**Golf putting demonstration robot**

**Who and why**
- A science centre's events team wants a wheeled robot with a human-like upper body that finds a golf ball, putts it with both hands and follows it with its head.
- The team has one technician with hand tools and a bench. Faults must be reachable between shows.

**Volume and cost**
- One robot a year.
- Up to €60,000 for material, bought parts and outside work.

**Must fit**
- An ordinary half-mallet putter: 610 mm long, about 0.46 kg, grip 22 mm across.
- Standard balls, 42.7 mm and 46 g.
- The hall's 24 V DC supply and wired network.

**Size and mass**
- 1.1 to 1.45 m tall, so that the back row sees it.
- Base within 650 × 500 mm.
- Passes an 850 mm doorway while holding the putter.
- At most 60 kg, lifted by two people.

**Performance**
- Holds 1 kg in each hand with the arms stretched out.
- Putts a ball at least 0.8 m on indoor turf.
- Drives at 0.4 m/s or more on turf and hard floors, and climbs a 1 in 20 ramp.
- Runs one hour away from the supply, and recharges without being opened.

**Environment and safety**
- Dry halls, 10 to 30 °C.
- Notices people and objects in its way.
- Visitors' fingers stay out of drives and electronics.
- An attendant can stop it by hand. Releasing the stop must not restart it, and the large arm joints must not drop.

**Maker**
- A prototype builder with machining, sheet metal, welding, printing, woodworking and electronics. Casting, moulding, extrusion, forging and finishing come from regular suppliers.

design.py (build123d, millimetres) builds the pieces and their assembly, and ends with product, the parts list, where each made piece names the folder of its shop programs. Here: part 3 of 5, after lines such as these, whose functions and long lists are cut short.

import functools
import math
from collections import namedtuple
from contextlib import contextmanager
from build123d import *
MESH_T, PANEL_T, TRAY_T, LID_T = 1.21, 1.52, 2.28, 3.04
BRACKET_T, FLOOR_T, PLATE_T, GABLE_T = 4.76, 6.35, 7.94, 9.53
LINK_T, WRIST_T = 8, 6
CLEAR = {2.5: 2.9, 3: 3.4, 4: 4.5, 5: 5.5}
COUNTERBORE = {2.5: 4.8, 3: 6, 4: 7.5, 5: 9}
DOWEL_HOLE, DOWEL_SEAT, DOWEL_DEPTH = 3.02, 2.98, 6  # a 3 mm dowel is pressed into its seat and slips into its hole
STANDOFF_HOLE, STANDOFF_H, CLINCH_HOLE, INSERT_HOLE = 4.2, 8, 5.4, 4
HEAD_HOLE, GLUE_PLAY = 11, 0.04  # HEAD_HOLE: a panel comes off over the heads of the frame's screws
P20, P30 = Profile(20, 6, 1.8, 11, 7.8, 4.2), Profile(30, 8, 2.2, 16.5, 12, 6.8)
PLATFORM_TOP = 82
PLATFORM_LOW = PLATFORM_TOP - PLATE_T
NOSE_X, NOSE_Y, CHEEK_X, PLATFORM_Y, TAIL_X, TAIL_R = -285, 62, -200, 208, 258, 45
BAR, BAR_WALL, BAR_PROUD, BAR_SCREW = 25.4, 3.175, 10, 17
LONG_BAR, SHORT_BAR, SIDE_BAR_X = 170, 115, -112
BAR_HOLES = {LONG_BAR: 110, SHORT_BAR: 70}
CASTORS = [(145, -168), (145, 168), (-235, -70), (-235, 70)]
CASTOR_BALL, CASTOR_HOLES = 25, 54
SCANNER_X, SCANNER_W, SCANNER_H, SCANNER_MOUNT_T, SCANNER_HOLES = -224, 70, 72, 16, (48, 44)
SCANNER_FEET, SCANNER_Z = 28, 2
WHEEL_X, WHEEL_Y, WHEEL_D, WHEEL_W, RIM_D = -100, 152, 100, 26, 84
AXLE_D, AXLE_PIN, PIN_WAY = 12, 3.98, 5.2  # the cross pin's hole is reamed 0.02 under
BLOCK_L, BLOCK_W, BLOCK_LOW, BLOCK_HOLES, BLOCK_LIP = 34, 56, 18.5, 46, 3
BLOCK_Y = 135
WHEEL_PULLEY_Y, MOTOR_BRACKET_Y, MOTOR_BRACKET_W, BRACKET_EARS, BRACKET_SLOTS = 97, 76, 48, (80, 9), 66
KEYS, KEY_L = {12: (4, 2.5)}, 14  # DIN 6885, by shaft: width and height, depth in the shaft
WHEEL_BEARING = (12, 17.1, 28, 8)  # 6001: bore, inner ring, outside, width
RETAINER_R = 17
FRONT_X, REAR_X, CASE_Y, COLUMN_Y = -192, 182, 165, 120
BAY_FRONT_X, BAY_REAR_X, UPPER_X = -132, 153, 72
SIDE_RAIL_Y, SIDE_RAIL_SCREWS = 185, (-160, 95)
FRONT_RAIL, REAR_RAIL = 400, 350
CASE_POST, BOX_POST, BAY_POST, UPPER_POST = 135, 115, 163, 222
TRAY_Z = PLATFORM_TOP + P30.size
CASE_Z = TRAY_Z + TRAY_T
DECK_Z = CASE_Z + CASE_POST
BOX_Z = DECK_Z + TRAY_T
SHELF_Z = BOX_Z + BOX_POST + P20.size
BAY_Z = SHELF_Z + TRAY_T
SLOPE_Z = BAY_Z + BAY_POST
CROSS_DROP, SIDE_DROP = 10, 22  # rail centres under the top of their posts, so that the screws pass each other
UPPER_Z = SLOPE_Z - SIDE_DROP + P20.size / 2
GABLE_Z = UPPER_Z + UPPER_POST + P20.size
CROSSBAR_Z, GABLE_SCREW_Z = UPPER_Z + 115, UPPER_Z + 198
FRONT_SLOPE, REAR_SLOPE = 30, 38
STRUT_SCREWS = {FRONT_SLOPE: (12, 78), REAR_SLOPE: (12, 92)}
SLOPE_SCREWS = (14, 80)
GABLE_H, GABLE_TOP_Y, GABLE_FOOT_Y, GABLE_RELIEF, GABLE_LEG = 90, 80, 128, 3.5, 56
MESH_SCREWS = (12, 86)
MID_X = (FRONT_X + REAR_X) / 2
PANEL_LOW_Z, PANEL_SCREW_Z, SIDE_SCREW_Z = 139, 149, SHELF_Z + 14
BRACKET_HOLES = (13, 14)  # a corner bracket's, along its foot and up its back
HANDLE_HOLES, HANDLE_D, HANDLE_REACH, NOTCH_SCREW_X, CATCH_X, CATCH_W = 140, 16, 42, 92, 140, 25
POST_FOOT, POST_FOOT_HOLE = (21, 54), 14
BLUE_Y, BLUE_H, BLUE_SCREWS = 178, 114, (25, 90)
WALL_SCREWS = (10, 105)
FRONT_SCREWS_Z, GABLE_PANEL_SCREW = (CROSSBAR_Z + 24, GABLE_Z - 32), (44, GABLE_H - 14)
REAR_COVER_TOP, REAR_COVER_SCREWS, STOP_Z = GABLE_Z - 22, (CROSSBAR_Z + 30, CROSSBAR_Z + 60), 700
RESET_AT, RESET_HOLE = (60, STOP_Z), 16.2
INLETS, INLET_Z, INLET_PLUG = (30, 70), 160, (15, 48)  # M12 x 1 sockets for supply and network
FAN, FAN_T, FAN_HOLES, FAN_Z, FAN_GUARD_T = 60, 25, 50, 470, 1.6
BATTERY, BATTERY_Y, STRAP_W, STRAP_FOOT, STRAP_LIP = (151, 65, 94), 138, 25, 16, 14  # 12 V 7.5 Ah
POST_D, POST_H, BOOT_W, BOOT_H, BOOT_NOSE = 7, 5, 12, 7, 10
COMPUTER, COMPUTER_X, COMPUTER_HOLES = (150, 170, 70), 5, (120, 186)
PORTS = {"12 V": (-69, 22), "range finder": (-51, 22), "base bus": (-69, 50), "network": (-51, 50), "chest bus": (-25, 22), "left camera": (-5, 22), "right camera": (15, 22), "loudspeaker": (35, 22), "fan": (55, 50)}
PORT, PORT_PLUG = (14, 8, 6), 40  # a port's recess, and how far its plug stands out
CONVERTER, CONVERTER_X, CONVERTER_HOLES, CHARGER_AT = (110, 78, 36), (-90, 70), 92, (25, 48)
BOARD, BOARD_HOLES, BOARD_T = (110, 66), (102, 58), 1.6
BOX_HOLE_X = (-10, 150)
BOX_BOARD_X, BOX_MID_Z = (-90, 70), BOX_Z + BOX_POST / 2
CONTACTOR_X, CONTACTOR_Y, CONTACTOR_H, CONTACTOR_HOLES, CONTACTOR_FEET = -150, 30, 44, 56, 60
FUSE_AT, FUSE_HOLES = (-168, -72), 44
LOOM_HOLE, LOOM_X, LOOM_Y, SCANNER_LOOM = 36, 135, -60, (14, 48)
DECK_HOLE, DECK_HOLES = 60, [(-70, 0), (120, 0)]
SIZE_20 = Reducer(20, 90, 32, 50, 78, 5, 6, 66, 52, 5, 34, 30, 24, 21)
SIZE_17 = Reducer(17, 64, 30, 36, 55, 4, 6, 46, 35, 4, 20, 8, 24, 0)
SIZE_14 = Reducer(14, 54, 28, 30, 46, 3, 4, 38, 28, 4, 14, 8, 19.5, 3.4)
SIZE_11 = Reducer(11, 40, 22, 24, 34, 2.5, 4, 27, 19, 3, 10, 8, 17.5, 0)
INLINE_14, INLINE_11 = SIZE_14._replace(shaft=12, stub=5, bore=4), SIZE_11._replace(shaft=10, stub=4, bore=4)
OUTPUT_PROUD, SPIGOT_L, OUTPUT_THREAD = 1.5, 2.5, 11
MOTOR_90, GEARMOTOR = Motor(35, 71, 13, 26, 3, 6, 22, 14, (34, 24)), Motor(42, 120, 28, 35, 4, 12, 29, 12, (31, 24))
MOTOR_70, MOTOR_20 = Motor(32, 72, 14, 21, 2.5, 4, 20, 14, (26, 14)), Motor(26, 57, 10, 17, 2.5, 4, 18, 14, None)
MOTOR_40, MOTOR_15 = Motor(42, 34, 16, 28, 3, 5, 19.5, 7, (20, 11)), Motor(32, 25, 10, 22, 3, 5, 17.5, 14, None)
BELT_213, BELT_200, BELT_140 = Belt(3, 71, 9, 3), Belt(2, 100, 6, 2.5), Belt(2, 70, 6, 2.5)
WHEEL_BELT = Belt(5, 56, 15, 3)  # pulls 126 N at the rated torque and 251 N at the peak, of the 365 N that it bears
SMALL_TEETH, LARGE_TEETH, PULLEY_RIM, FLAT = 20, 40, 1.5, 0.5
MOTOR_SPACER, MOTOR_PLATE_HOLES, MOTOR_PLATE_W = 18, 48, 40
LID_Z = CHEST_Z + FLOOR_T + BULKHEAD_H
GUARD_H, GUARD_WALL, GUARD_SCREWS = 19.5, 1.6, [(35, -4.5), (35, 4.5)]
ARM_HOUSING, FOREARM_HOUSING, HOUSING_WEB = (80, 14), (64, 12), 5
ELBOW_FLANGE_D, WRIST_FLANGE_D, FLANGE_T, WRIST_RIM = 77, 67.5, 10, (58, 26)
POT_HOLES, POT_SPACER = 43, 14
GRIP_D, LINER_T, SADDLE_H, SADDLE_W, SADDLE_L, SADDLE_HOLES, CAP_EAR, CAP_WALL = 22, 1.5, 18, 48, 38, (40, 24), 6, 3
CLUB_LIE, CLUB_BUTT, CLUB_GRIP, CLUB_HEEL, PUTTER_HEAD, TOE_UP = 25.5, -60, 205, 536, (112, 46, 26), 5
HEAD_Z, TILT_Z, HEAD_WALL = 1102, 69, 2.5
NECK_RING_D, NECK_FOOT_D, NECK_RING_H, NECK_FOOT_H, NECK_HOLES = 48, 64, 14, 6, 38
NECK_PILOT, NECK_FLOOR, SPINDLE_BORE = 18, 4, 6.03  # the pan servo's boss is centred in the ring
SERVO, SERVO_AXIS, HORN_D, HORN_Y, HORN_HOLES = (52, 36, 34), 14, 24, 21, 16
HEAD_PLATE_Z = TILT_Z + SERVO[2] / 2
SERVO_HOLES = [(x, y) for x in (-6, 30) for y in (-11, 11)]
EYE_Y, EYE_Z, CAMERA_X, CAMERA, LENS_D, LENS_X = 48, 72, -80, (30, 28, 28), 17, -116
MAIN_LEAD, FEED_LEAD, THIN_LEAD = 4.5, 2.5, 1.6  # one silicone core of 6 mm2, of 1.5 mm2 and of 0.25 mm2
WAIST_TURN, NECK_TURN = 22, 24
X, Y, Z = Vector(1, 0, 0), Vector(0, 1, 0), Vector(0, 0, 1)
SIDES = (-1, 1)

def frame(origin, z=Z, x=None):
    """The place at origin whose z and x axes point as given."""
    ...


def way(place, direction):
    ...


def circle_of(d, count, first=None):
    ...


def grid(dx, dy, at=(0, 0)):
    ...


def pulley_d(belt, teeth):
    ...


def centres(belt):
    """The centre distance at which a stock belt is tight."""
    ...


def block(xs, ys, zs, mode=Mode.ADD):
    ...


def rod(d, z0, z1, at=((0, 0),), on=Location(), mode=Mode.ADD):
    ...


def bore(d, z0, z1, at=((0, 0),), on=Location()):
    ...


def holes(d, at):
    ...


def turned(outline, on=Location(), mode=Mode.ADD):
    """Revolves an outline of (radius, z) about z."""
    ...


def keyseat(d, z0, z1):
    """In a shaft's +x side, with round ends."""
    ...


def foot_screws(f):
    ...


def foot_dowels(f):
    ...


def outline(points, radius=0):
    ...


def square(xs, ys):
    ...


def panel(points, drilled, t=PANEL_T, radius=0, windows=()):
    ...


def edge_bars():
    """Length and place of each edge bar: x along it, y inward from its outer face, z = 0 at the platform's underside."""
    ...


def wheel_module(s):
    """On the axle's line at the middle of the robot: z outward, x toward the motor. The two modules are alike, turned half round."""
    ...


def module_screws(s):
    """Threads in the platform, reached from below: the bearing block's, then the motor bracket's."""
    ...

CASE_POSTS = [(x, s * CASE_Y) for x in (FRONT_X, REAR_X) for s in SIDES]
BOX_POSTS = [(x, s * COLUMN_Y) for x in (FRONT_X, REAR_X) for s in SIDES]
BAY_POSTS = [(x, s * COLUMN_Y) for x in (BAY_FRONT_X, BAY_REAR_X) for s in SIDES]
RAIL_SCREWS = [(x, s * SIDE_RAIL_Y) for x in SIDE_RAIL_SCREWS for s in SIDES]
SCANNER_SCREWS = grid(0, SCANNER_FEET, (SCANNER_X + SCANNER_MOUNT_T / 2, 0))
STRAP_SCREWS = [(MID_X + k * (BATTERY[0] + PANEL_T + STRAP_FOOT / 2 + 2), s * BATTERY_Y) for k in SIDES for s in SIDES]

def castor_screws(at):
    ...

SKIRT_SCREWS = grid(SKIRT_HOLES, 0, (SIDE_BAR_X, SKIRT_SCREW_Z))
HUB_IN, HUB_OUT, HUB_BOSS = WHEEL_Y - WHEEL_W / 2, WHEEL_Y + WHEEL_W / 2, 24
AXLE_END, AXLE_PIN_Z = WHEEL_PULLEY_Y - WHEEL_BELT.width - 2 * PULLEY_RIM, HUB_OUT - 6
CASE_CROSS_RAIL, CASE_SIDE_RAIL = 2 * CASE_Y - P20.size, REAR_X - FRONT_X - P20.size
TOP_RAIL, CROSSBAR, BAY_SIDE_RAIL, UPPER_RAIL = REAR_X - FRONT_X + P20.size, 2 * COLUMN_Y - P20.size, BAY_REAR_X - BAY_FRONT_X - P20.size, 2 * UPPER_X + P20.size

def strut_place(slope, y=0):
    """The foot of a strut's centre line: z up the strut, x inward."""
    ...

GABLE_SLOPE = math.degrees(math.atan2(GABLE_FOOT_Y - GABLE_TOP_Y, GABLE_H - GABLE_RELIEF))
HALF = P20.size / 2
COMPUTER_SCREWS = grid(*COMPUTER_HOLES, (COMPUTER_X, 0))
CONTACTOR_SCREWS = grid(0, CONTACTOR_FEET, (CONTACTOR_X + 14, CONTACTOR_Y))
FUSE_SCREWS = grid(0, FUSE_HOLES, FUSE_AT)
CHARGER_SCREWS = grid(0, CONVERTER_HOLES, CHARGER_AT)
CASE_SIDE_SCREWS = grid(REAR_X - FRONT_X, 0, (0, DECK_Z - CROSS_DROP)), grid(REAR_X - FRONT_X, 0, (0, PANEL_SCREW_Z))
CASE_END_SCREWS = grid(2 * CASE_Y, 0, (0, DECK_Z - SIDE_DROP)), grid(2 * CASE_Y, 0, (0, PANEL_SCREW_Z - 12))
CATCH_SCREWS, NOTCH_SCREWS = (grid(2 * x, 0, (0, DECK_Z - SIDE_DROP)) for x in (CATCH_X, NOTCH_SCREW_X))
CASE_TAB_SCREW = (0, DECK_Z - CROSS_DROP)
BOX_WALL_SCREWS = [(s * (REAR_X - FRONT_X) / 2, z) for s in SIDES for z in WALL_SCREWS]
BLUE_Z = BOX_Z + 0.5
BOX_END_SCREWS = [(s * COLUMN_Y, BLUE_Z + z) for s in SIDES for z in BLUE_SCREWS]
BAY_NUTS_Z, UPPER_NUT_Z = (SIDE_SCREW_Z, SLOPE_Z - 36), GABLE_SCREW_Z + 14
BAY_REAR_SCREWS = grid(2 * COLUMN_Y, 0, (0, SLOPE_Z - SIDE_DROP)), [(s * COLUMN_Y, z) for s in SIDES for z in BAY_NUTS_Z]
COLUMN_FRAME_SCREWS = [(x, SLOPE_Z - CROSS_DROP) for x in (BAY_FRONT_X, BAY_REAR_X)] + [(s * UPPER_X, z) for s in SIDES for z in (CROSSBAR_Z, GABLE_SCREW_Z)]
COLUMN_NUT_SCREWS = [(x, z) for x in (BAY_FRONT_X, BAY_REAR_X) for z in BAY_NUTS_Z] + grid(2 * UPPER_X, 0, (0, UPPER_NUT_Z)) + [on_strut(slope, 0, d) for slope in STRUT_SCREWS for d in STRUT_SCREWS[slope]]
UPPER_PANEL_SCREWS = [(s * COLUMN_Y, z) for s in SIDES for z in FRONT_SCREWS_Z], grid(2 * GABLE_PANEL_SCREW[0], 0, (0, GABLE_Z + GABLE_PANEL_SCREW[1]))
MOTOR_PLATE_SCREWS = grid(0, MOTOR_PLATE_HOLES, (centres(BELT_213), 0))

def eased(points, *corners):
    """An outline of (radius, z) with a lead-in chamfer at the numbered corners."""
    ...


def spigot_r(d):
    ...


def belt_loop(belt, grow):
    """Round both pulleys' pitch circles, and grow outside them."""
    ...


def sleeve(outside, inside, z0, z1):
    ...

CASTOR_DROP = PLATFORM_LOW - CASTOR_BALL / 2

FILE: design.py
def ball(d):
    with BuildPart() as p:
        Sphere(d / 2)
    return p.part


def make_tyre():
    with BuildPart() as p:
        turned([(RIM_D / 2, HUB_IN), (WHEEL_D / 2 - 3, HUB_IN), (WHEEL_D / 2, HUB_IN + 3), (WHEEL_D / 2, HUB_OUT - 3), (WHEEL_D / 2 - 3, HUB_OUT), (RIM_D / 2, HUB_OUT)])
    return p.part


def scanner_body(grow, y0, y1):
    r = SCANNER_W / 2 + grow
    rod(2 * r, y0, y1, on=frame((0, 0, -SCANNER_W / 2 - 2.5), Y))
    block((-r, r), (y0, y1), (-SCANNER_W / 2 - 2.5, 0))


def make_range_finder():
    with BuildPart() as p:
        scanner_body(0, SCANNER_Z, 38)
        scanner_body(-4, 38, 48)
        scanner_body(-2, 48, SCANNER_Z + SCANNER_H)
        fillet(p.edges().group_by(Axis.Y)[-1], 3)
        rod(6, 0.5 - SCANNER_W / 2, SCANNER_W / 2 - 0.5, on=frame((0, 59, -7), X))  # the heads of its hood's screws
        bore(4, -9, 0, grid(*SCANNER_HOLES, (0, SCANNER_Z + SCANNER_H / 2)))
    return p.part


def make_range_finder_window():
    with BuildPart() as p:
        scanner_body(2, 38, 48)
        add(make_range_finder(), mode=Mode.SUBTRACT)
    return p.part


BATTERY_POSTS = [(k * 60, -22) for k in SIDES]  # plus, then minus


def make_battery():
    with BuildPart() as p:
        extrude(outline(square((-BATTERY[0] / 2, BATTERY[0] / 2), (-BATTERY[1] / 2, BATTERY[1] / 2)), 2.5), BATTERY[2])
        fillet(p.edges().group_by(Axis.Z)[-1], 2)
        rod(POST_D, BATTERY[2], BATTERY[2] + POST_H, BATTERY_POSTS)
    return p.part


LINK_POSTS = BATTERY[0] - 2 * BATTERY_POSTS[1][0]  # between the inner posts of a string
LEAD_START, LEAD_Z = POST_D / 2 + 1, 3.5


def post_cover(span):
    """Stands on the battery's top, over one post or two, with its nose toward -y."""
    extrude(outline(square((-(span + BOOT_W) / 2, (span + BOOT_W) / 2), (-BOOT_NOSE, BOOT_W / 2)), 4), BOOT_H)
    bore(POST_D - 0.1, 0, POST_H, grid(span, 0))


def make_terminal_boot():
    with BuildPart() as p:
        post_cover(0)
        bore(MAIN_LEAD + 0.1, LEAD_START, BOOT_NOSE, on=frame((0, 0, LEAD_Z), -Y))
    return p.part


def make_battery_link():
    with BuildPart() as p:
        post_cover(LINK_POSTS)
        block((-9.5, 9.5), (-BOOT_NOSE - 8, -BOOT_NOSE), (1, BOOT_H - 1))  # the blade fuse
    return p.part


def flanged_box(size, flange, screws, t=2):
    with BuildPart() as p:
        block((-size[0] / 2, size[0] / 2), (-size[1] / 2, size[1] / 2), (0, size[2]))
        block((-flange[0] / 2, flange[0] / 2), (-flange[1] / 2, flange[1] / 2), (0, t))
        holes(CLEAR[4], screws)
    return p.part


def make_computer():
    with BuildPart() as p:
        add(flanged_box(COMPUTER, (COMPUTER[0], COMPUTER_HOLES[1] + 14), grid(*COMPUTER_HOLES)))
        for y, z in PORTS.values():
            block((COMPUTER[0] / 2 - PORT[2], COMPUTER[0] / 2), (y - PORT[0] / 2, y + PORT[0] / 2), (z - PORT[1] / 2, z + PORT[1] / 2), Mode.SUBTRACT)
    return p.part


def make_converter():
    return flanged_box(CONVERTER, (CONVERTER[0], CONVERTER_HOLES + 12), grid(0, CONVERTER_HOLES))


def make_fuse_holder():
    return flanged_box((24, 32, 44), (24, FUSE_HOLES + 12), grid(0, FUSE_HOLES))


def make_contactor():
    with BuildPart() as p:
        with BuildSketch():
            SlotOverall(CONTACTOR_HOLES + 12, 16)
        extrude(amount=2)
        rod(42, 0, 34)
        rod(6, 34, 44, grid(20, 0))
        holes(CLEAR[4], grid(CONTACTOR_HOLES, 0))
    return p.part


def make_fan():
    with BuildPart() as p:
        extrude(outline(square((-FAN / 2, FAN / 2), (-FAN / 2, FAN / 2)), 4), FAN_T)
        bore(FAN - 4, 0, FAN_T)
        rod(26, 0, FAN_T)
        for k in range(7):
            add(Rot(0, 0, k * 360 / 7) * Pos(20, 0, FAN_T / 2) * Rot(40, 0, 0) * Solid.make_box(18, 12, 1, Plane((-9, -6, -0.5))))
        holes(4, grid(FAN_HOLES, FAN_HOLES))
    return p.part


def make_fan_guard():
    return panel(square((-FAN / 2, FAN / 2), (-FAN / 2, FAN / 2)), [(CLEAR[4], grid(FAN_HOLES, FAN_HOLES)), (6.5, [q for k in (1, 2, 3) for q in circle_of(16 * k, 6 * k)])], FAN_GUARD_T, 4)


def make_stop_button():
    """For a 22 mm panel hole; the panel's face is z = 0."""
    with BuildPart() as p:
        turned([(0, -38), (10, -38), (10, -12), (11, -12), (11, 0), (15, 0), (15, 8), (8, 8), (8, 16), (20, 16), (20, 24), (14, 30), (0, 32)])
    return p.part


def hex_nut(af, d, high):
    with BuildPart() as p:
        extrude(outline(circle_of(af / math.cos(math.pi / 6), 6, 0)), high)
        holes(d, [(0, 0)])
    return p.part


def make_reset_button():
    """For a 16 mm panel hole; the panel's face is z = 0."""
    with BuildPart() as p:
        turned([(0, -28), (7, -28), (7, -10), (8, -10), (8, 0), (9, 0), (9, 2), (6, 2), (6, 3.5), (0, 3.5)])
    return p.part


def make_panel_socket():
    """M12 x 1, for a 16 mm hole; the panel's face is z = 0."""
    with BuildPart() as p:
        turned([(0, -14), (5, -14), (5, -11), (8, -11), (8, 0), (6, 0), (6, 13), (0, 13)])
        add(hex_nut(19, 12, 3.5))
    return p.part


def make_cable_plug():
    r, length = INLET_PLUG[0] / 2, INLET_PLUG[1]
    with BuildPart() as p:
        turned([(6, 5), (r, 5), (r, length - 16), (5, length), (0, length), (0, 13), (6, 13)])
    return p.part


def case_screw(r):
    """The length of the screws through a reducer's case, and how deep their heads lie."""
    reach = r.length + min(1.9 * r.screw, 7.5)
    length = 5 * int((reach - r.screw - 0.5) / 5)
    return length, reach - length


def reducer_case(r):
    """Circular spline and the output bearing's outer ring; z = 0 is the face that it is bolted on."""
    out, top = r.out_d / 2, r.length
    with BuildPart() as p:
        turned(eased([(r.shaft / 2 + 0.05, -SPIGOT_L), (spigot_r(r.pilot), -SPIGOT_L), (spigot_r(r.pilot), 0), (r.d / 2, 0), (r.d / 2, top), (out + 0.05, top), (out + 0.05, top - 5), (out + 0.65, top - 5), (out + 0.65, top - 9),
                      (out + 0.05, top - 9), (out + 0.05, top - 13), (out - 2.3, top - 13), (out - 2.3, 3), (r.shaft / 2 + 0.05, 3)], 1, 3, 4))
        holes(CLEAR[r.screw], circle_of(r.circle, r.count))
        bore(COUNTERBORE[r.screw], top - case_screw(r)[1], top, circle_of(r.circle, r.count))
    return p.part


def output_bore(r):
    return {SIZE_20: r.bore, SIZE_14: 3 + GLUE_PLAY}.get(r, 0)


def flexspline(r):
    """The flexspline's cup with the output flange."""
    out, top, face, hole = r.out_d / 2, r.length, r.length + OUTPUT_PROUD, output_bore(r) / 2
    with BuildPart() as p:
        turned(eased([(hole, face + SPIGOT_L), (spigot_r(r.spigot), face + SPIGOT_L), (spigot_r(r.spigot), face), (out, face), (out, top - 5.05), (out + 0.6, top - 5.05), (out + 0.6, top - 8.95), (out, top - 8.95),
                      (out, top - 12.8), (out - 2.4, top - 12.8), (out - 2.4, 3.5), (out - 2.9, 3.5), (out - 2.9, top - 12.8), (hole, top - 12.8)], 1, 3))
        bore(r.out_screw, face - OUTPUT_THREAD - 1, face, circle_of(r.out_circle, r.count))
        bore(DOWEL_HOLE, face - DOWEL_DEPTH - 1, face, [(r.out_circle / 2, 0)])
    return p.part


def flat(d, z0, z1, mode=Mode.SUBTRACT):
    block((d / 2 - FLAT, d / 2 + 0.5), (-d / 2, d / 2), (z0, z1), mode)


def wave_generator(r):
    with BuildPart() as p:
        rod(r.shaft, -r.stub, 8)
        rod(r.out_d - 6, 3.1, 8)
        if r.bore:
            bore(r.bore + GLUE_PLAY, -r.stub, 8)
        if r in (INLINE_14, INLINE_11):
            flat(r.bore + GLUE_PLAY, -r.stub, 8, Mode.ADD)
        else:
            flat(r.shaft, -r.stub, 12 - r.stub)
    return p.part


def stator(m):
    """z = 0 is the mounting face, and the shaft points to +z."""
    with BuildPart() as p:
        turned(eased([(0, -m.length), (m.d / 2, -m.length), (m.d / 2, 0), (spigot_r(m.boss), 0), (spigot_r(m.boss), 2), (m.shaft / 2 + 0.05, 2), (m.shaft / 2 + 0.05, -9), (0.3 * m.d + 0.3, -9), (0.3 * m.d + 0.3, 4 - m.length), (0, 4 - m.length)], 1, 2, 4))
        bore(m.screw, -7, 0, circle_of(m.circle, 3, 0))
    return p.part


def rotor(m):
    with BuildPart() as p:
        turned(eased([(0, m.stub), (m.shaft / 2, m.stub), (m.shaft / 2, -9.1), (0.3 * m.d, -9.1), (0.3 * m.d, 4.1 - m.length), (0, 4.1 - m.length)], 1))
        if m == GEARMOTOR:
            keyseat(m.shaft, m.stub - pulley_w(WHEEL_BELT), m.stub + 3)
        else:
            flat(m.shaft, m.stub - 12, m.stub)
    return p.part


def brake(m):
    return sleeve(m.brake[0], 0, -m.length - m.encoder - m.brake[1], -m.length - m.encoder)


def encoder_r(m):
    return min(m.d / 2 - 3, 13)


def encoder(m):
    """With the keyed socket for the motor's lead on its +x side."""
    r, middle = encoder_r(m), -m.length - m.encoder / 2
    with BuildPart() as p:
        rod(2 * r, -m.length - m.encoder, -m.length)
        block((0, r + 3), (-5, 5), (middle - 3.5, middle + 3.5))
        block((r, r + 3), (-4, 4), (middle - 2.6, middle + 2.6), Mode.SUBTRACT)
    return p.part


def pulley_w(belt):
    return belt.width + 2 * PULLEY_RIM


def pulley(belt, teeth, shaft):
    """Only the small one has flanges: the slackened belt slides off the large one."""
    r, w = pulley_d(belt, teeth) / 2, pulley_w(belt)
    rim = [(r + 2, 0), (r + 2, 1), (r, 1), (r, w - 1), (r + 2, w - 1), (r + 2, w)] if teeth == SMALL_TEETH else [(r, 0), (r, w)]
    with BuildPart() as p:
        turned([(shaft / 2, 0), *rim, (shaft / 2, w)])
        bore(3, 0, r + 1, on=frame((0, 0, w / 2), X))
        if belt == WHEEL_BELT:
            block((0, key_top(shaft) + 0.2), (-KEYS[shaft][0] / 2, KEYS[shaft][0] / 2), (0, w), Mode.SUBTRACT)
    return p.part


def key_top(d):
    return d / 2 - KEYS[d][1] + KEYS[d][0]


def key(d):
    """About its shaft's axis."""
    with BuildPart() as p:
        block((d / 2 - KEYS[d][1], key_top(d)), (-KEYS[d][0] / 2, KEYS[d][0] / 2), (-KEY_L / 2, KEY_L / 2))
    return p.part


def timing_belt(belt):
    with BuildPart() as p:
        extrude(Pos(0, 0, PULLEY_RIM) * Face(belt_loop(belt, 0.4 * belt.pitch), [belt_loop(belt, 0.01)]), belt.width, dir=Z)
    return p.part


def make_elbow_potentiometer():
    with BuildPart() as p:
        with BuildSketch():
            SlotOverall(POT_HOLES + 8, 10)
        extrude(amount=1.5)
        rod(22, 0, 11)
        holes(CLEAR[3], grid(POT_HOLES, 0))
        bore(3.1, 0, 3)
        bore(12.2, 3, 6)
    return p.part


def make_potentiometer_shaft():
    with BuildPart() as p:
        rod(3, -POT_SPACER - LINK_T - SIZE_14.length, 4)
        rod(12, 3.05, 5.95)
    return p.part


def make_pan_servo():
    with BuildPart() as p:
        block((-24, 24), (-24, 24), (-3, 0))
        block((-SERVO_AXIS, SERVO[0] - SERVO_AXIS), (-15, 15), (-3 - SERVO[1], 0))
        turned(eased([(0, 0), (spigot_r(NECK_PILOT), 0), (spigot_r(NECK_PILOT), LID_T + NECK_FLOOR), (0, LID_T + NECK_FLOOR)], 2))
        holes(CLEAR[3], grid(NECK_HOLES, NECK_HOLES))
        bore(6.1, -6, LID_T + NECK_FLOOR)
        bore(20.2, -12, -6)
    return p.part


def make_pan_servo_shaft():
    top = HEAD_Z + 1 - LID_Z
    with BuildPart() as p:
        rod(5.98, -7, top)
        rod(20, -11.95, -6.05)
        flat(6, top - 12, top)
    return p.part

def make_tilt_servo():
    with BuildPart() as p:
        block((-SERVO_AXIS, SERVO[0] - SERVO_AXIS), (-SERVO[1] / 2, SERVO[1] / 2), (-SERVO[2] / 2, SERVO[2] / 2))
        bore(8.1, -HORN_Y, HORN_Y, on=frame((0, 0, 0), Y))
        for s in SIDES:
            bore(HORN_D + 0.2, HORN_Y - 7.05, HORN_Y, on=frame((0, 0, 0), Y * s))
        bore(3, SERVO[2] / 2 - 6.5, SERVO[2] / 2, SERVO_HOLES)
    return p.part


def make_tilt_servo_horn():
    """The horn and the idler opposite it, along z."""
    with BuildPart() as p:
        rod(8, -HORN_Y, HORN_Y)
        for s in SIDES:
            rod(HORN_D, s * (HORN_Y - 7), s * HORN_Y)
            bore(3, s * (HORN_Y - 7), s * HORN_Y, grid(HORN_HOLES, 0))
    return p.part


def make_camera():
    """Hangs under z = 0 and looks toward -x."""
    with BuildPart() as p:
        block((0, CAMERA[0]), (-CAMERA[1] / 2, CAMERA[1] / 2), (-CAMERA[2], 0))
        turned([(0, 0), (LENS_D / 2, 0), (LENS_D / 2, CAMERA_X - LENS_X), (6, CAMERA_X - LENS_X), (6, CAMERA_X - LENS_X - 2), (3, CAMERA_X - LENS_X - 0.8), (0, CAMERA_X - LENS_X - 0.5)], frame((0, 0, EYE_Z - HEAD_PLATE_Z), -X))
        bore(3, -7, 0, grid(CAMERA[0] - 12, 0, (CAMERA[0] / 2, 0)))
    return p.part


def make_loudspeaker():
    with BuildPart() as p:
        block((-10, 10), (-20, 20), (-36, 0))
        turned([(0, -4), (5, -4), (14, 0), (0, 0)], frame((-10, 0, -18), -X), Mode.SUBTRACT)
        bore(3, -7, 0, grid(0, 24))
    return p.part


def make_putter_grip():
    """The club's z runs up its shaft."""
    with BuildPart() as p:
        turned([(0, -CLUB_BUTT), (GRIP_D / 2 - 2, -CLUB_BUTT), (GRIP_D / 2, -CLUB_BUTT - 2), (GRIP_D / 2, -30), (10, -CLUB_GRIP), (7, -CLUB_GRIP), (7, -CLUB_BUTT - 5), (0, -CLUB_BUTT - 5)])
    return p.part


def make_putter_shaft():
    with BuildPart() as p:
        turned([(0, -CLUB_BUTT - 5), (7, -CLUB_BUTT - 5), (7, -CLUB_GRIP), (10.5, -CLUB_GRIP), (10.5, -CLUB_GRIP - 10), (7, -CLUB_GRIP - 14), (4.75, 60 - CLUB_HEEL), (4.75, -CLUB_HEEL - 12), (0, -CLUB_HEEL - 12)])
    return p.part


def make_putter_head():
    """A half mallet: its face looks toward -y, and the shaft enters at the heel."""
    length, depth, high = PUTTER_HEAD
    sole = Pos(0, 0, -CLUB_HEEL) * Rot(0, TOE_UP - CLUB_LIE, 0) * Pos(16 - length / 2, -11, -high / 2)
    with BuildPart() as p:
        extrude(sole * Plane.XZ.location * outline(square((-length / 2, length / 2), (-high / 2, high / 2)), high / 2 - 2), -depth)
        add(sole * Solid.extrude(Pos(0, 8, -high) * Face(Wire([Edge.make_ellipse(length / 2 + 3, depth - 8.5)])), (0, 0, 2 * high)), mode=Mode.INTERSECT)
        extrude(sole * Pos(0, 0.6, 0) * Plane.XZ.location * Face(Wire([Edge.make_ellipse(length / 2 - 12, high / 2 - 3.5)])), 1, mode=Mode.SUBTRACT)
        bore(9.5, -CLUB_HEEL - 12, 20 - CLUB_HEEL)
    return p.part


# ---- Putting it together. Each call places copies, names the body that they belong to, and adds their step to the order.
copies, bodies, joins, joints, couples, drives, cables = {}, {"base": []}, [], [], [], [], []
steps = [[]]
scene = dict(root=Location(), side=1, body="base")


def point(p):
    p = Vector(p)
    return (scene["root"] * Pos(p.X, p.Y * scene["side"], p.Z)).position


def heading(v):
    return point(v) - point((0, 0, 0))


def listed(v):
    return [round(c, 5) for c in v]


@contextmanager
def within(**change):
    before = dict(scene)
    scene.update(change)
    yield
    scene.update(before)


def put(piece, place, body=None, flip="y"):
    """On the mirrored side a piece is turned over: flip names the axis in which it is symmetric."""
    z = heading(way(place, Z)) * (scene["side"] if flip == "z" else 1)
    copies.setdefault(piece, []).append(frame(point(place.position), z, heading(way(place, X))))
    name = f"{piece}-{len(copies[piece])}"
    bodies.setdefault(body or scene["body"], []).append(name)
    return name


def step(names, come, travel):
    steps[-1].append({"put": names, "from": listed(heading(come)), "travel": travel})
    return names


def fit(piece, place, come=Z, travel=40, **how):
    """One copy that comes in along its own direction come."""
    return step([put(piece, place, **how)], way(place, come), travel)[0]


@contextmanager
def group(come, travel=60):
    steps.append([])
    yield
    name = f"group {sum(map(len, copies.values()))}.{len(steps)}"
    built = steps.pop()
    steps[-1].append({"group": name, "steps": built})
    step(["@" + name], come, travel)


def comes_by(*moves):
    """The last step takes several straight moves, given from its place outward."""
    steps[-1][-1] = {"put": steps[-1][-1]["put"], "path": [listed(heading(move)) for move in moves]}


def screws(kind, spots, out, body=None):
    """Screws whose heads bear at spots and look toward out."""
    return step([put(kind, frame(q, out), body) for q in spots], out, float(kind.rpartition("x")[2]) + 3)


def spots_on(place, points, z=0):
    return [(place * Pos(x, y, z)).position for x, y in points]


def screws_on(kind, place, points, z, k=1, body=None):
    return screws(kind, spots_on(place, points, z), way(place, Z * k), body)


def pressed(piece, host, place, points, z=0, k=1, come=1):
    """Standoffs and clinch nuts, and the inserts, which are pressed in hot."""
    for name in step([put(piece, frame(q, way(place, Z * k))) for q in spots_on(place, points, z)], way(place, Z * k * come), 12):
        joins.append([name, host, "press"])


def grommets(piece, host, place, points):
    for name in step([put(piece, place * Pos(*q)) for q in points], way(place, Z), 8):
        joins.append([name, host, "snap"])


def hinge(name, on, moves, place, limits=None):
    joints.append({"name": name, "type": "hinge", "on": on, "moves": moves, "at": listed(point(place.position)), "axis": listed(heading(way(place, Z)) * scene["side"]), **({"range": list(limits)} if limits else {})})


def rail(piece, start, along, come, nuts=(), size=P20, x=None, travel=40):
    """A frame member with the slot nuts that are slid in first; nuts: (distance from the start, the face's direction)."""
    place, nut = frame(start, along, x), "Slot nut M4" if size == P20 else "Slot nut M5"
    if not nuts:
        return step([put(piece, place)], come, travel)
    with group(come, travel):
        step([put(piece, place)], come, 10)
        step([put(nut, frame(Vector(start) + along * d + face * size.size / 2, face, along)) for d, face in nuts], -along, max(d for d, _ in nuts) + 25)


# label: sizes, ratio, grams
REDUCERS = {"Waist": (SIZE_20, 120, 900), "Shoulder": (SIZE_17, 120, 480), "Arm twist": (INLINE_14, 100, 310), "Elbow": (SIZE_14, 100, 330), "Forearm twist": (INLINE_11, 100, 150), "Wrist": (SIZE_11, 100, 160)}
# label: sizes, catalogue name, grams of the motor, of its encoder and of its brake
COUNTING, ABSOLUTE = "500-line encoder", "battery-less multi-turn absolute encoder (SSI, 12 + 16 bit)"
MOTORS = {"Wheel": (GEARMOTOR, f"DC motor 24 V 60 W, 85 mNm, with 42 mm gearhead 33:1 for 390 N radial at 15 mm, spring brake and {COUNTING}", 640, 15, 50),
          "Large": (MOTOR_90, f"DC motor 24 V 90 W, 105 mNm, with spring brake and {ABSOLUTE}", 375, 25, 50),
          "Arm twist": (MOTOR_70, f"DC motor 24 V 70 W, 128 mNm, with spring brake 0.15 N m and {ABSOLUTE}", 325, 25, 40),
          "Elbow": (MOTOR_40, f"flat DC motor 24 V 40 W, 70 mNm, with spring brake 0.1 N m and {COUNTING}", 195, 15, 25),
          "Forearm twist": (MOTOR_20, f"DC motor 24 V 20 W, 44 mNm, with {ABSOLUTE}", 150, 20, 0), "Wrist": (MOTOR_15, f"flat DC motor 24 V 15 W, 25 mNm, with {ABSOLUTE}", 80, 20, 0)}
sockets = {}  # joint: the floor of its motor's socket, with x pointing out


def fit_reducer(label, joint, moves, at, out, limits, turn=0):
    """at: the case's seat, z toward the output; out: the same place, turned with the moving link. Gives the wave generator and the flexspline."""
    (r, ratio, _), fixed = REDUCERS[label], scene["body"]
    seat, wave_place = at * Rot(0, 0, turn), at * Rot(0, 0, 0 if r in (INLINE_14, INLINE_11) else 180)
    unit = step([put(f"{label} reducer case", seat), put(f"{label} flexspline", out, moves), put(f"{label} wave generator", wave_place, f"{joint} input")], way(at, Z), 30)
    screws_on(f"Cap screw M{r.screw}x{case_screw(r)[0]}", seat, circle_of(r.circle, r.count), r.length - case_screw(r)[1])
    hinge(joint, fixed, moves, at * Pos(0, 0, r.length - 7) * limits[0], limits[1:])
    hinge(f"{joint} input", fixed, f"{joint} input", at * Pos(0, 0, 5) * limits[0])
    couples.append({"follows": f"{joint} input", "drive": joint, "ratio": -ratio, "between": [unit[2], unit[1]], "unit": True})
    return unit[2], unit[1]


def fit_motor(label, joint, at, plate, rating, rotor_body=None, turn=0, bolts=0):
    """at: the motor's face, z along its shaft; plate: the metal under its screws; rating: rated and peak torque and speed at the joint; turn, bolts: where the socket looks, and where the first screw stands."""
    m, case = MOTORS[label][0], at * Rot(0, 0, bolts)
    unit = [put(f"{label} motor", case), put(f"{label} rotor", at, rotor_body or f"{joint} rotor"), put(f"{label} encoder", at * Rot(0, 0, turn))] + ([put(f"{label} brake", at)] if m.brake else [])
    step(unit, way(at, -Z), m.stub + 3)
    screws_on(f"{'Button' if m.screw >= 3 else 'Cap'} screw M{m.screw}x{2 * int((plate + 6.2) / 2)}", case, circle_of(m.circle, 3, 0), plate)
    if not rotor_body:
        hinge(f"{joint} rotor", scene["body"], f"{joint} rotor", at * Pos(0, 0, -4))
    drives.append({"joint": joint, "by": unit[:2], "rated": rating[0], "peak": rating[1], "speed": rating[2], "brake": bool(m.brake)})
    sockets[joint] = at * Rot(0, 0, turn) * Pos(encoder_r(m), 0, -m.length - m.encoder / 2)
    return unit[1]


def fit_pulley(belt, teeth, shaft, place, body):
    """The set screw bears on a flat, or on a key where the wheel's torque passes, and stays under the teeth."""
    keyed, middle = belt == WHEEL_BELT, pulley_w(belt) / 2
    if keyed:
        fit(f"Key {KEYS[shaft][0]}x{KEY_L}", place * Pos(0, 0, middle), X, 6, body=body)
    name = fit(f"{'Keyed pulley' if keyed else 'Pulley'} {belt.pitch}M {teeth}T bore {shaft}", place, travel=pulley_w(belt) + 4, body=body)
    tip = key_top(shaft) if keyed else shaft / 2 - FLAT
    length = max(v for v in (3, 5, 6) if tip + v <= pulley_d(belt, teeth) / 2 - 0.5 * belt.pitch)
    step([put(f"Set screw M3x{length}", place * frame((tip + length, 0, middle), X), body)], way(place, X), pulley_d(belt, teeth) / 2)
    return name


def belt_name(belt):
    return f"Belt {belt.pitch * belt.teeth}x{belt.width}"


def fit_belt(belt, place, follows, drive, small, large):
    name = put(belt_name(belt), place)
    steps[-1].append({"put": [name], "in_place": "wound"})  # the endless belt is laid over the small pulley and slid on to the large one, and the motor is then drawn back in its slots
    couples.append({"follows": follows, "drive": drive, "between": [small, large], "belt": name})


OVER = Rot(180, 0, 0)
FORWARD, BACKWARD = Location(), OVER  # a joint counts about its reducer's z, or against it


def fit_guard(piece, at, plate):
    place = at * Pos(0, 0, -plate) * OVER
    fit(piece, place, travel=22)
    screws_on("Button screw M3x25", place, GUARD_SCREWS, GUARD_H)


def belt_joint(label, motor, belt, joint, moves, at, out, plate, limits, rating, behind=False, turn=0):
    """A reducer on one face of a plate and its belt on the other. The motor stands beside the reducer, or behind the belt on a plate of its own."""
    r, m = REDUCERS[label][0], MOTORS[motor][0]
    output = fit_reducer(label, joint, moves, at, out, limits)[1]
    band = at * Pos(0, 0, -plate - belt.gap) * OVER
    large = fit_pulley(belt, LARGE_TEETH, r.shaft, band * Rot(0, 0, 180), f"{joint} input")
    if behind:
        face = at * Pos(centres(belt), 0, -plate - MOTOR_SPACER - BRACKET_T)
        step([put("Motor spacer", at * Pos(x, y, -plate - MOTOR_SPACER)) for x, y in MOTOR_PLATE_SCREWS], way(at, -Z), 10)
        with group(way(at, -Z), 40):
            fit("Motor plate", face * Pos(0, 0, BRACKET_T / 2))
            fit_motor(motor, joint, face, BRACKET_T, rating)
            small = fit_pulley(belt, SMALL_TEETH, m.shaft, face * Pos(0, 0, BRACKET_T + belt.gap), f"{joint} rotor")
        screws_on("Cap screw M5x30", face, grid(0, MOTOR_PLATE_HOLES), 0, -1)
    else:
        fit_motor(motor, joint, at * Pos(centres(belt), 0, 0) * OVER, plate, rating, turn=turn, bolts=180)
        small = fit_pulley(belt, SMALL_TEETH, m.shaft, band * Pos(centres(belt), 0), f"{joint} rotor")
    fit_belt(belt, band, f"{joint} rotor", f"{joint} input", small, large)
    if belt == BELT_213:
        fit_guard("Belt shroud" if behind else "Belt guard", at, plate)
    return output


def dowels(host, place, points, body=None):
    """place: the foot's end face, with z out of the host."""
    for name in step([put("Dowel 3x12", place * Pos(*q, -DOWEL_DEPTH), body) for q in points], way(place, Z), 10):
        joins.append([name, host, "press"])


def fasten_foot(foot, place):
    screws_on(f"Cap screw M{foot.screw}x{foot.screw_l}", place, foot_screws(foot), foot.seat)


def twist_joint(label, housing, size, plate, foot, joint, moves, at, out, limits, rating, turn):
    """A motor and a reducer in line, on the two faces of a turned housing; at is the motor's face."""
    dowels(plate, at, foot_dowels(foot))
    with group(way(at, Z), 30):
        fit(housing, at)
        shaft = fit_motor(label, joint, at * Rot(0, 0, 120), HOUSING_WEB, rating, f"{joint} input", turn - 120)
    fasten_foot(foot, at)
    wave = fit_reducer(label, joint, moves, at * Pos(0, 0, size[1]) * Rot(0, 0, 120), out, limits, -120 + 45)[0]
    joins.append([wave, shaft, "glue"])  # the shaft's flat drives; retaining compound takes up the play


def fit_pinned(piece, place, r, out, come=Z, travel=40, flip="y"):
    """A piece for a reducer's output. Its dowel is pressed in on the bench and slips into the reducer, whose bearing takes no press force."""
    with group(way(out, come), travel):
        host = fit(piece, place, flip=flip)
        pin = fit("Dowel 3x20" if r == SIZE_20 else "Dowel 3x12", on_output(r, out, -DOWEL_DEPTH) * Pos(r.out_circle / 2, 0), -Z, 16)
    joins.append([pin, host, "press"])
    return host


def fit_carrier(plate, place, flip, flange, foot, r, out):
    """A plate on its flange, and both on a twist joint's output."""
    end = on_output(r, out, FLANGE_T) * OVER
    with group(way(out, Z), 20):
        dowels(fit(plate, place, flip=flip), end, foot_dowels(foot))
        fit_pinned(flange, on_output(r, out), r, out, -Z)
        fasten_foot(foot, end)
    output_screws(r, out, FLANGE_T, 16)


def output_screws(r, out, through, length, kind="Button"):
    screws_on(f"{kind} screw M{r.out_screw}x{length}", out, circle_of(r.out_circle, r.count), r.length + OUTPUT_PROUD + through)


def on_output(r, out, z=0):
    return out * Pos(0, 0, r.length + OUTPUT_PROUD + z)


def at_level(points, z):
    return [(x, y, z) for x, y in points]


def fit_board(piece, host, place):
    pressed("Standoff", host, place, grid(*BOARD_HOLES), come=-1)
    name = fit(piece, place * Pos(0, 0, STANDOFF_H))
    screws_on("Button screw M3x6", place, grid(*BOARD_HOLES), STANDOFF_H + BOARD_T)
    return name


def build_wheel(s, side):
    at, wheel, (_, _, _, wide) = wheel_module(s), f"{side} wheel", WHEEL_BEARING
    out, inner_z = way(at, Z), BLOCK_Y - BLOCK_L + BLOCK_LIP
    with group(-Z, 80):
        housing = fit("Bearing block", at * Pos(0, 0, BLOCK_Y - BLOCK_L))
        rings = []
        for z in (inner_z, BLOCK_Y - wide):
            outer, inner = step([put("Wheel bearing outer ring", at * Pos(0, 0, z)), put("Wheel bearing inner ring", at * Pos(0, 0, z), wheel)], out, BLOCK_L)
            joins.append([outer, housing, "press"])
            rings.append(inner)
            if z == inner_z:
                step([put("Outer bearing spacer", at * Pos(0, 0, z + wide)), put("Inner bearing spacer", at * Pos(0, 0, z + wide), wheel)], out, BLOCK_L)
        screws_on("Button screw M4x8", at, grid(2 * RETAINER_R, 0), BLOCK_Y)
        with within(body=wheel):
            with group(out, 60):
                axle, hub = fit("Axle", at), fit("Wheel hub", at)
                pin = fit("Dowel 4x24", at * frame((-HUB_BOSS / 2, 0, AXLE_PIN_Z), X), travel=60)
                tyre = fit("Tyre", at)
            joins.extend([[pin, axle, "press"], [pin, hub, "press"], [tyre, hub, "glue"]] + [[name, axle, "press"] for name in rings])
            fit("Pulley spacer", at * Pos(0, 0, WHEEL_PULLEY_Y), -Z, 24)
            band = at * Pos(0, 0, WHEEL_PULLEY_Y) * OVER
            large = fit_pulley(WHEEL_BELT, LARGE_TEETH, AXLE_D, band, wheel)
    screws("Cap screw M5x50", at_level(module_screws(s)[0], WHEEL_D / 2 - BLOCK_LOW), -Z)
    face = at * Pos(centres(WHEEL_BELT), 0, MOTOR_BRACKET_Y - LINK_T)
    with group(-Z, 60):
        fit("Motor bracket", face * Pos(0, 0, LINK_T / 2))
        fit_motor("Wheel", wheel, face * Rot(0, 0, 90), LINK_T, (4, 8, 570), turn=90)
        small = fit_pulley(WHEEL_BELT, SMALL_TEETH, GEARMOTOR.shaft, face * Pos(0, 0, LINK_T + WHEEL_BELT.gap) * Rot(0, 0, 90), f"{wheel} rotor")
    screws("Cap screw M4x16", at_level(module_screws(s)[1], PLATFORM_LOW - BRACKET_EARS[1]), -Z)
    fit_belt(WHEEL_BELT, band, f"{wheel} rotor", wheel, small, large)
    hinge(wheel, "base", wheel, frame((WHEEL_X, s * (BLOCK_Y - BLOCK_L / 2), WHEEL_D / 2), Y))
    return [wheel, tyre]


def build_platform():
    fit("Platform", Pos(0, 0, PLATFORM_LOW))
    wheels = [build_wheel(-1, "left"), build_wheel(1, "right")]
    for k, at in enumerate(CASTORS, 1):
        ears = castor_screws(at)
        place = frame((*at, PLATFORM_LOW), Z, Vector(*ears[0]) - Vector(*at))
        kind = "Castor" if at[0] > WHEEL_X else "Nose castor"  # the robot stands on its wheels and the rear pair; the nose pair yields to the ground
        unit = step([put(f"{kind} body", place), put(f"{kind} ball", place * Pos(0, 0, -CASTOR_DROP), f"castor {k}")], -Z, 20)
        screws("Button screw M5x10", at_level(ears, PLATFORM_LOW - 4), -Z)
        hinge(f"castor {k}", "base", f"castor {k}", frame((*at, CASTOR_BALL / 2), Y))  # the ball rolls every way
        wheels.append([f"castor {k}", unit[1]])
    for length, at in edge_bars():
        fit("Long edge bar" if length == LONG_BAR else "Short edge bar", at, -Y)
        screws_on("Button screw M4x10", at, grid(BAR_HOLES[length], 0, (0, BAR_SCREW)), -BAR_WALL, -1)
    for s in SIDES:
        step([put("Wheel skirt", side_face(s, PLATFORM_Y + BAR_PROUD, t=TRAY_T))], Y * s, 10)
        side_screws("Button screw M3x6", s, PLATFORM_Y + BAR_PROUD + TRAY_T, SKIRT_SCREWS)
    scanner = frame((SCANNER_X, 0, PLATFORM_TOP), X, Y)
    fit("Scanner foot", Pos(0, 0, PLATFORM_TOP))
    with group(Z):
        fit("Scanner mount", scanner)
        step([put("Range finder", scanner), put("Range finder window", scanner)], -X, 20)
        screws_on("Cap screw M4x16", scanner, grid(*SCANNER_HOLES, (0, SCANNER_Z + SCANNER_H / 2)), SCANNER_MOUNT_T - 6)
    screws("Button screw M5x16", at_level(SCANNER_SCREWS, PLATFORM_LOW), -Z)
    return wheels


def side_face(s, y, x=0, t=PANEL_T):
    """For a panel that lies on a side face, s = -1 on the left; either way its x is the product's."""
    return frame((x, s * y + (s > 0) * t, 0), -Y, X)


def side_screws(kind, s, y, points, x=0):
    screws(kind, [(x + u, s * y, z) for u, z in points], Y * s)


def end_face(k, x):
    return frame((x, 0, 0), X * k, Y * k)


def on_posts(s, k):
    """On a string of batteries: its middle, or the end post toward k."""
    return frame((MID_X + k * (BATTERY[0] - LINK_POSTS / 2), s * (BATTERY_Y + BATTERY_POSTS[0][1]), CASE_Z + BATTERY[2]), Z, X * s)


def hang_brackets(places):
    """Under a rail, while it is on the bench."""
    for bracket in places:
        fit("Corner bracket", bracket)
        screws_on("Button screw M4x8", bracket, [(BRACKET_HOLES[0], 0)], 3)


def brace_brackets(places):
    for bracket in places:
        fit("Button screw M4x8", bracket * frame((3, 0, BRACKET_HOLES[1]), X), travel=30)


def build_case():
    mid = PLATFORM_TOP + P30.size / 2
    bracket_y, rail_z = CASE_Y + HALF + BRACKET_HOLES[0], DECK_Z - SIDE_DROP
    rail("Front base rail", (FRONT_X, -FRONT_RAIL / 2, mid), Y, Z, [(FRONT_RAIL / 2 + s * bracket_y, Z) for s in SIDES], P30, Z)
    rail("Rear base rail", (REAR_X, -REAR_RAIL / 2, mid), Y, Z, (), P30, Z)
    start = FRONT_X + P30.size / 2
    for s in SIDES:
        rail("Base side rail", (start, s * SIDE_RAIL_Y, mid), X, Z, [(x - start, -Z) for x in SIDE_RAIL_SCREWS], P30, Z)
    screws("Button screw M5x16", at_level(RAIL_SCREWS, PLATFORM_LOW), -Z)
    with group(Z):
        pressed("Clinch nut", fit("Battery tray", Pos(0, 0, TRAY_Z)), Pos(0, 0, TRAY_Z), STRAP_SCREWS, 0, -1)
    for x, y in CASE_POSTS:
        k, s = math.copysign(1, x), math.copysign(1, y)
        nuts = [(PANEL_SCREW_Z - CASE_Z, Y * s), (CASE_END_SCREWS[1][0][1] - CASE_Z, X * k), (rail_z - HALF - BRACKET_HOLES[1] - CASE_Z, X * -k), (TRAY_Z + BRACKET_HOLES[1] - CASE_Z, Y * s)]
        rail("Case post", (x, y, CASE_Z), Z, Z, nuts)
    screws("Cap screw M5x50", at_level(CASE_POSTS, PLATFORM_LOW), -Z)
    for s in SIDES:
        bracket = frame((FRONT_X, s * (CASE_Y + HALF), TRAY_Z), Z, Y * s)
        fit("Corner bracket", bracket, X)
        screws_on("Button screw M5x10", bracket, [(BRACKET_HOLES[0], 0)], 3)
        screws("Button screw M4x8", spots_on(bracket, [(3, 0)], BRACKET_HOLES[1]), Y * s)
        foot = frame((REAR_X, s * (CASE_Y + HALF), PLATFORM_TOP), Y * s, X * -s)
        fit("Post foot", foot)
        screws_on("Button screw M4x8", foot, [(0, P30.size + BRACKET_HOLES[1])], TRAY_T)
        screws("Button screw M4x8", spots_on(foot, [(0, TRAY_T)], POST_FOOT_HOLE), Z)
        # The robot is lifted by the handles: a bracket at each end keeps their rail from turning.
        brackets = [frame((MID_X + k * CASE_SIDE_RAIL / 2, s * CASE_Y, rail_z - HALF), -Z, X * -k) for k in SIDES]
        nuts = [(CASE_SIDE_RAIL / 2 + x, Y * s) for x, _ in CATCH_SCREWS + NOTCH_SCREWS] + [(d, -Z) for d in (BRACKET_HOLES[0], CASE_SIDE_RAIL - BRACKET_HOLES[0])]
        with group(Z):
            rail("Case side rail", (FRONT_X + HALF, s * CASE_Y, rail_z), X, Z, nuts, x=Z)
            fit("Handle", frame((MID_X, s * (CASE_Y + HALF), rail_z), Y * s, X))
            screws("Button screw M5x30", [(MID_X + k * HANDLE_HOLES / 2, s * (CASE_Y - HALF), rail_z) for k in SIDES], Y * -s)
            hang_brackets(brackets)
        brace_brackets(brackets)
        with group(Y * s, 140):  # each string of batteries slides out sideways with its strap
            string = [fit("Battery", frame((MID_X + k * BATTERY[0] / 2, s * BATTERY_Y, CASE_Z), Z, X * s), travel=140) for k in SIDES]
            fit("Battery strap", Pos(MID_X, s * BATTERY_Y, CASE_Z + BATTERY[2]), travel=100)
            link = fit("Battery link", on_posts(s, 0), travel=10)
            for k, battery in zip(SIDES, string):
                joins.extend([[link, battery, "press"], [fit("Terminal boot", on_posts(s, k), travel=10), battery, "press"]])
    screws("Button screw M4x8", at_level(STRAP_SCREWS, CASE_Z + PANEL_T), Z)
    front = end_face(-1, FRONT_X - HALF)
    with group(Y, 140):
        grommets("Small grommet", fit("Case front panel", front), front, [(0, PLATFORM_TOP + SCANNER_LOOM[1])])
    rear = end_face(1, REAR_X + HALF)
    with group(X):
        fit("Case rear panel", rear)
        for y in INLETS:
            fit("Panel socket", rear * Pos(y, INLET_Z, PANEL_T), travel=16)
            fit("Socket nut", rear * Pos(y, INLET_Z, 0) * OVER, travel=16)
            fit("Cable plug", rear * Pos(y, INLET_Z, PANEL_T), travel=12)
    for place in (front, rear):
        screws_on("Button screw M5x35", place, CASE_END_SCREWS[0], PANEL_T)
        screws_on("Button screw M4x6", place, CASE_END_SCREWS[1], PANEL_T)


def build_column():
    with group(Z):
        for x in (FRONT_X, REAR_X):
            rail("Case cross rail", (x, HALF - CASE_Y, DECK_Z - CROSS_DROP), Y, Z, [(CASE_CROSS_RAIL / 2, X * math.copysign(1, x))], x=Z)
        deck = fit("Deck", Pos(0, 0, DECK_Z))
        pressed("Clinch nut", deck, Pos(0, 0, DECK_Z), CONTACTOR_SCREWS + FUSE_SCREWS + CHARGER_SCREWS, 0, -1)
        grommets("Deck grommet", deck, Pos(0, 0, DECK_Z), DECK_HOLES)
        for x, y in BOX_POSTS:
            rail("Box post", (x, y, BOX_Z), Z, Z, [(z, Y * -math.copysign(1, y)) for z in WALL_SCREWS] + [(BLUE_Z - BOX_Z + z, X * math.copysign(1, x)) for z in BLUE_SCREWS])
        screws("Button screw M5x35", at_level(BOX_POSTS, DECK_Z - P20.size), -Z)
    for k, x in zip(SIDES, (FRONT_X, REAR_X)):
        screws_on("Button screw M4x6", end_face(k, x + k * HALF), [CASE_TAB_SCREW], PANEL_T)
    for s in SIDES:
        y = CASE_Y + HALF
        side_screws("Button screw M5x30", s, y, CASE_SIDE_SCREWS[0], MID_X)
        step([put("Case side panel", side_face(s, y, MID_X))], Y * s, 70)
        side_screws("Button screw M4x6", s, y + PANEL_T, CASE_SIDE_SCREWS[1] + NOTCH_SCREWS, MID_X)
        step([put("Box catch", side_face(s, y + PANEL_T, MID_X) * Pos(*q)) for q in CATCH_SCREWS], Y * s, 10)
        side_screws("Button screw M4x8", s, y + 2 * PANEL_T, CATCH_SCREWS, MID_X)
        place = frame((MID_X, s * (COLUMN_Y - HALF - PANEL_T), BOX_Z), Y * s, X * -s)
        with group(Z, 120):
            host = fit("Left box wall" if s < 0 else "Right box wall", place)
            grommets("Wall grommet", host, place, [(x, BOX_POST / 2) for x in BOX_HOLE_X])
            if s < 0:
                fit_board("Driver board", host, place * Pos(BOX_BOARD_X[0], BOX_POST / 2))
                fit_board("Power board", host, place * Pos(BOX_BOARD_X[1], BOX_POST / 2))
            else:
                for x, volts in zip(CONVERTER_X, (12, 5)):
                    pressed("Clinch nut", host, place, grid(0, CONVERTER_HOLES, (x, BOX_POST / 2)), 0, -1)
                    fit(f"Converter {volts} V", place * Pos(x, BOX_POST / 2, PANEL_T))
                    screws_on("Button screw M4x8", place, grid(0, CONVERTER_HOLES, (x, BOX_POST / 2)), PANEL_T + 2)
        screws_on("Button screw M4x6", place, BOX_WALL_SCREWS, 0, -1)
    place = frame((CONTACTOR_X, CONTACTOR_Y, BOX_Z), X, Y)
    with group(Z, 120):
        pressed("Clinch nut", fit("Contactor bracket", place), place, grid(CONTACTOR_HOLES, 0, (0, CONTACTOR_H)), TRAY_T)
        fit("Contactor", place * Pos(0, CONTACTOR_H) * OVER)
        screws_on("Button screw M4x8", place, grid(CONTACTOR_HOLES, 0, (0, CONTACTOR_H)), -2, -1)
    screws("Button screw M4x8", at_level(CONTACTOR_SCREWS, BOX_Z + TRAY_T), Z)
    fit("Fuse holder", Pos(*FUSE_AT, BOX_Z))
    fit("Charger", Pos(*CHARGER_AT, BOX_Z), travel=120)
    screws("Button screw M4x8", at_level(FUSE_SCREWS + CHARGER_SCREWS, BOX_Z + 2), Z)
    with group(Z):
        for s in SIDES:
            rail("Top rail", (FRONT_X - HALF, s * COLUMN_Y, SHELF_Z - HALF), X, Z, x=Z)
        shelf = fit("Shelf", Pos(0, 0, SHELF_Z))
        pressed("Clinch nut", shelf, Pos(0, 0, SHELF_Z), COMPUTER_SCREWS, 0, -1)
        grommets("Shelf grommet", shelf, Pos(0, 0, SHELF_Z), [(LOOM_X, LOOM_Y)])
        fit("Computer", Pos(COMPUTER_X, 0, BAY_Z))
        screws("Button screw M4x8", at_level(COMPUTER_SCREWS, BAY_Z + 2), Z)
        for x, y in BAY_POSTS:
            rail("Bay post", (x, y, BAY_Z), Z, Z, [(z - BAY_Z, face) for z in BAY_NUTS_Z for face in [Y * math.copysign(1, y)] + [X] * (x > 0)] + [(BAY_POST - P20.size - BRACKET_HOLES[1], Y * -math.copysign(1, y))] * (x < 0))
        screws("Button screw M5x35", at_level(BAY_POSTS, SHELF_Z - P20.size), -Z)
    screws("Button screw M5x30", at_level(BOX_POSTS, SHELF_Z), Z)
    for s in SIDES:
        with group(Z):
            rail("Bay side rail", (BAY_FRONT_X + HALF, s * COLUMN_Y, SLOPE_Z - SIDE_DROP), X, Z, x=Z)
            for k in SIDES:
                rail("Upper post", (k * UPPER_X, s * COLUMN_Y, UPPER_Z), Z, Z, [(z - UPPER_Z, X * k) for z in FRONT_SCREWS_Z] + [(z - UPPER_Z, Y * s) for z in (UPPER_NUT_Z, *REAR_COVER_SCREWS * (k > 0))])
            screws("Button screw M5x30", at_level(grid(2 * UPPER_X, 0, (0, s * COLUMN_Y)), UPPER_Z - P20.size), -Z)
            rail("Upper rail", (-UPPER_X - HALF, s * COLUMN_Y, GABLE_Z - HALF), X, Z, x=Z)
            screws("Button screw M5x30", at_level(grid(2 * UPPER_X, 0, (0, s * COLUMN_Y)), GABLE_Z), Z)
    screws("Button screw M5x30", [(BAY_FRONT_X - HALF, s * COLUMN_Y, SLOPE_Z - SIDE_DROP) for s in SIDES], -X)
    place = end_face(1, BAY_REAR_X + HALF)
    screws_on("Button screw M5x30", place, BAY_REAR_SCREWS[0], 0)
    with group(X):
        fit("Bay rear panel", place)
        fit("Fan", place * Pos(0, FAN_Z) * OVER)
        screws_on("Button screw M4x10", place, grid(FAN_HOLES, FAN_HOLES, (0, FAN_Z)), PANEL_T)
        fit("Fan guard", place * Pos(0, FAN_Z, -FAN_T) * OVER)
        screws_on("Button screw M4x10", place, grid(FAN_HOLES, FAN_HOLES, (0, FAN_Z)), -FAN_T - FAN_GUARD_T, -1)
    screws_on("Button screw M4x6", place, BAY_REAR_SCREWS[1], PANEL_T)
    brackets = [frame((BAY_FRONT_X, s * CROSSBAR / 2, SLOPE_Z - P20.size), -Z, Y * -s) for s in SIDES]
    with group(Z):
        rail("Crossbar", (BAY_FRONT_X, HALF - COLUMN_Y, SLOPE_Z - CROSS_DROP), Y, Z, [(d, -Z) for d in (BRACKET_HOLES[0], CROSSBAR - BRACKET_HOLES[0])], x=Z)
        hang_brackets(brackets)
    brace_brackets(brackets)
    for x, z in COLUMN_FRAME_SCREWS[1:]:
        if z != GABLE_SCREW_Z:
            rail("Crossbar", (x, HALF - COLUMN_Y, z), Y, Z, x=Z)
    for k in SIDES:
        fit("Waist gable", frame((k * UPPER_X, 0, GABLE_Z), X, Y), Y, 70)
    for s in SIDES:
        for piece, slope in (("Front strut", FRONT_SLOPE), ("Rear strut", REAR_SLOPE)):
            place = strut_place(slope, s * COLUMN_Y)
            nuts = [(d, Y * s) for d in STRUT_SCREWS[slope]] + [(d, way(place, -X)) for d in SLOPE_SCREWS if slope == FRONT_SLOPE]
            rail(piece, place.position, way(place, Z), Y * s, nuts, x=way(place, X))
        y = COLUMN_Y + HALF
        side_screws("Button screw M5x30", s, y, COLUMN_FRAME_SCREWS)
        step([put("Column side panel", side_face(s, y))], Y * s, 20)
        side_screws("Button screw M4x6", s, y + PANEL_T, COLUMN_NUT_SCREWS)

def close_column():
    place = strut_place(FRONT_SLOPE) * frame((-HALF, 0, 0), -X, -Y)
    fit("Slope panel", place, travel=20)
    screws_on("Button screw M4x6", place, [(s * COLUMN_Y, d) for s in SIDES for d in SLOPE_SCREWS], PANEL_T)
    for k in SIDES:
        place = end_face(k, k * (UPPER_X + HALF))
        step([put("Panel spacer", place * Pos(*q, GABLE_T / 2 - HALF)) for q in UPPER_PANEL_SCREWS[1]], X * k, 10)
        fit("Upper panel", place, travel=20)
        screws_on("Button screw M4x6", place, UPPER_PANEL_SCREWS[0], PANEL_T)
        screws_on("Button screw M4x16", place, UPPER_PANEL_SCREWS[1], PANEL_T)
        place = frame((0, k * GABLE_FOOT_Y, GABLE_Z + GABLE_RELIEF), Y * k, X * -k) * Rot(-GABLE_SLOPE, 0, 0)
        fit("Waist mesh", place, travel=20)
        screws_on("Button screw M3x6", place, [(s * UPPER_X, d) for s in SIDES for d in MESH_SCREWS], MESH_T)
    place = frame((BAY_REAR_X + HALF + PANEL_T, 0, 0), -X, -Y)
    with group(X, 110):
        fit("Rear cover", place)
        fit("Stop button", place * Pos(0, STOP_Z) * OVER, travel=42)
        fit("Stop button nut", place * Pos(0, STOP_Z, PANEL_T), travel=42)
        fit("Reset button", place * Pos(*RESET_AT) * OVER, travel=32)
        fit("Reset button nut", place * Pos(*RESET_AT, PANEL_T), travel=32)
    for s in SIDES:
        side_screws("Button screw M4x6", s, COLUMN_Y + HALF + PANEL_T, [(UPPER_X, z) for z in REAR_COVER_SCREWS])
        fit("Blue box", frame((MID_X, s * BLUE_Y, BLUE_Z), Y * -s, X * s), -Z, 70)
    screws_on("Button screw M4x6", end_face(-1, FRONT_X - HALF), BOX_END_SCREWS, MESH_T)
    place = end_face(1, REAR_X + HALF + MESH_T)
    fit("Box rear panel", place)
    screws_on("Button screw M4x8", place, BOX_END_SCREWS, PANEL_T)


CHEST = Rot(0, 0, WAIST_TURN)
LARGE_DRIVE = (20, 34, 90)  # 105 mNm x 2 x 120 x 0.8, and the same at 6 A
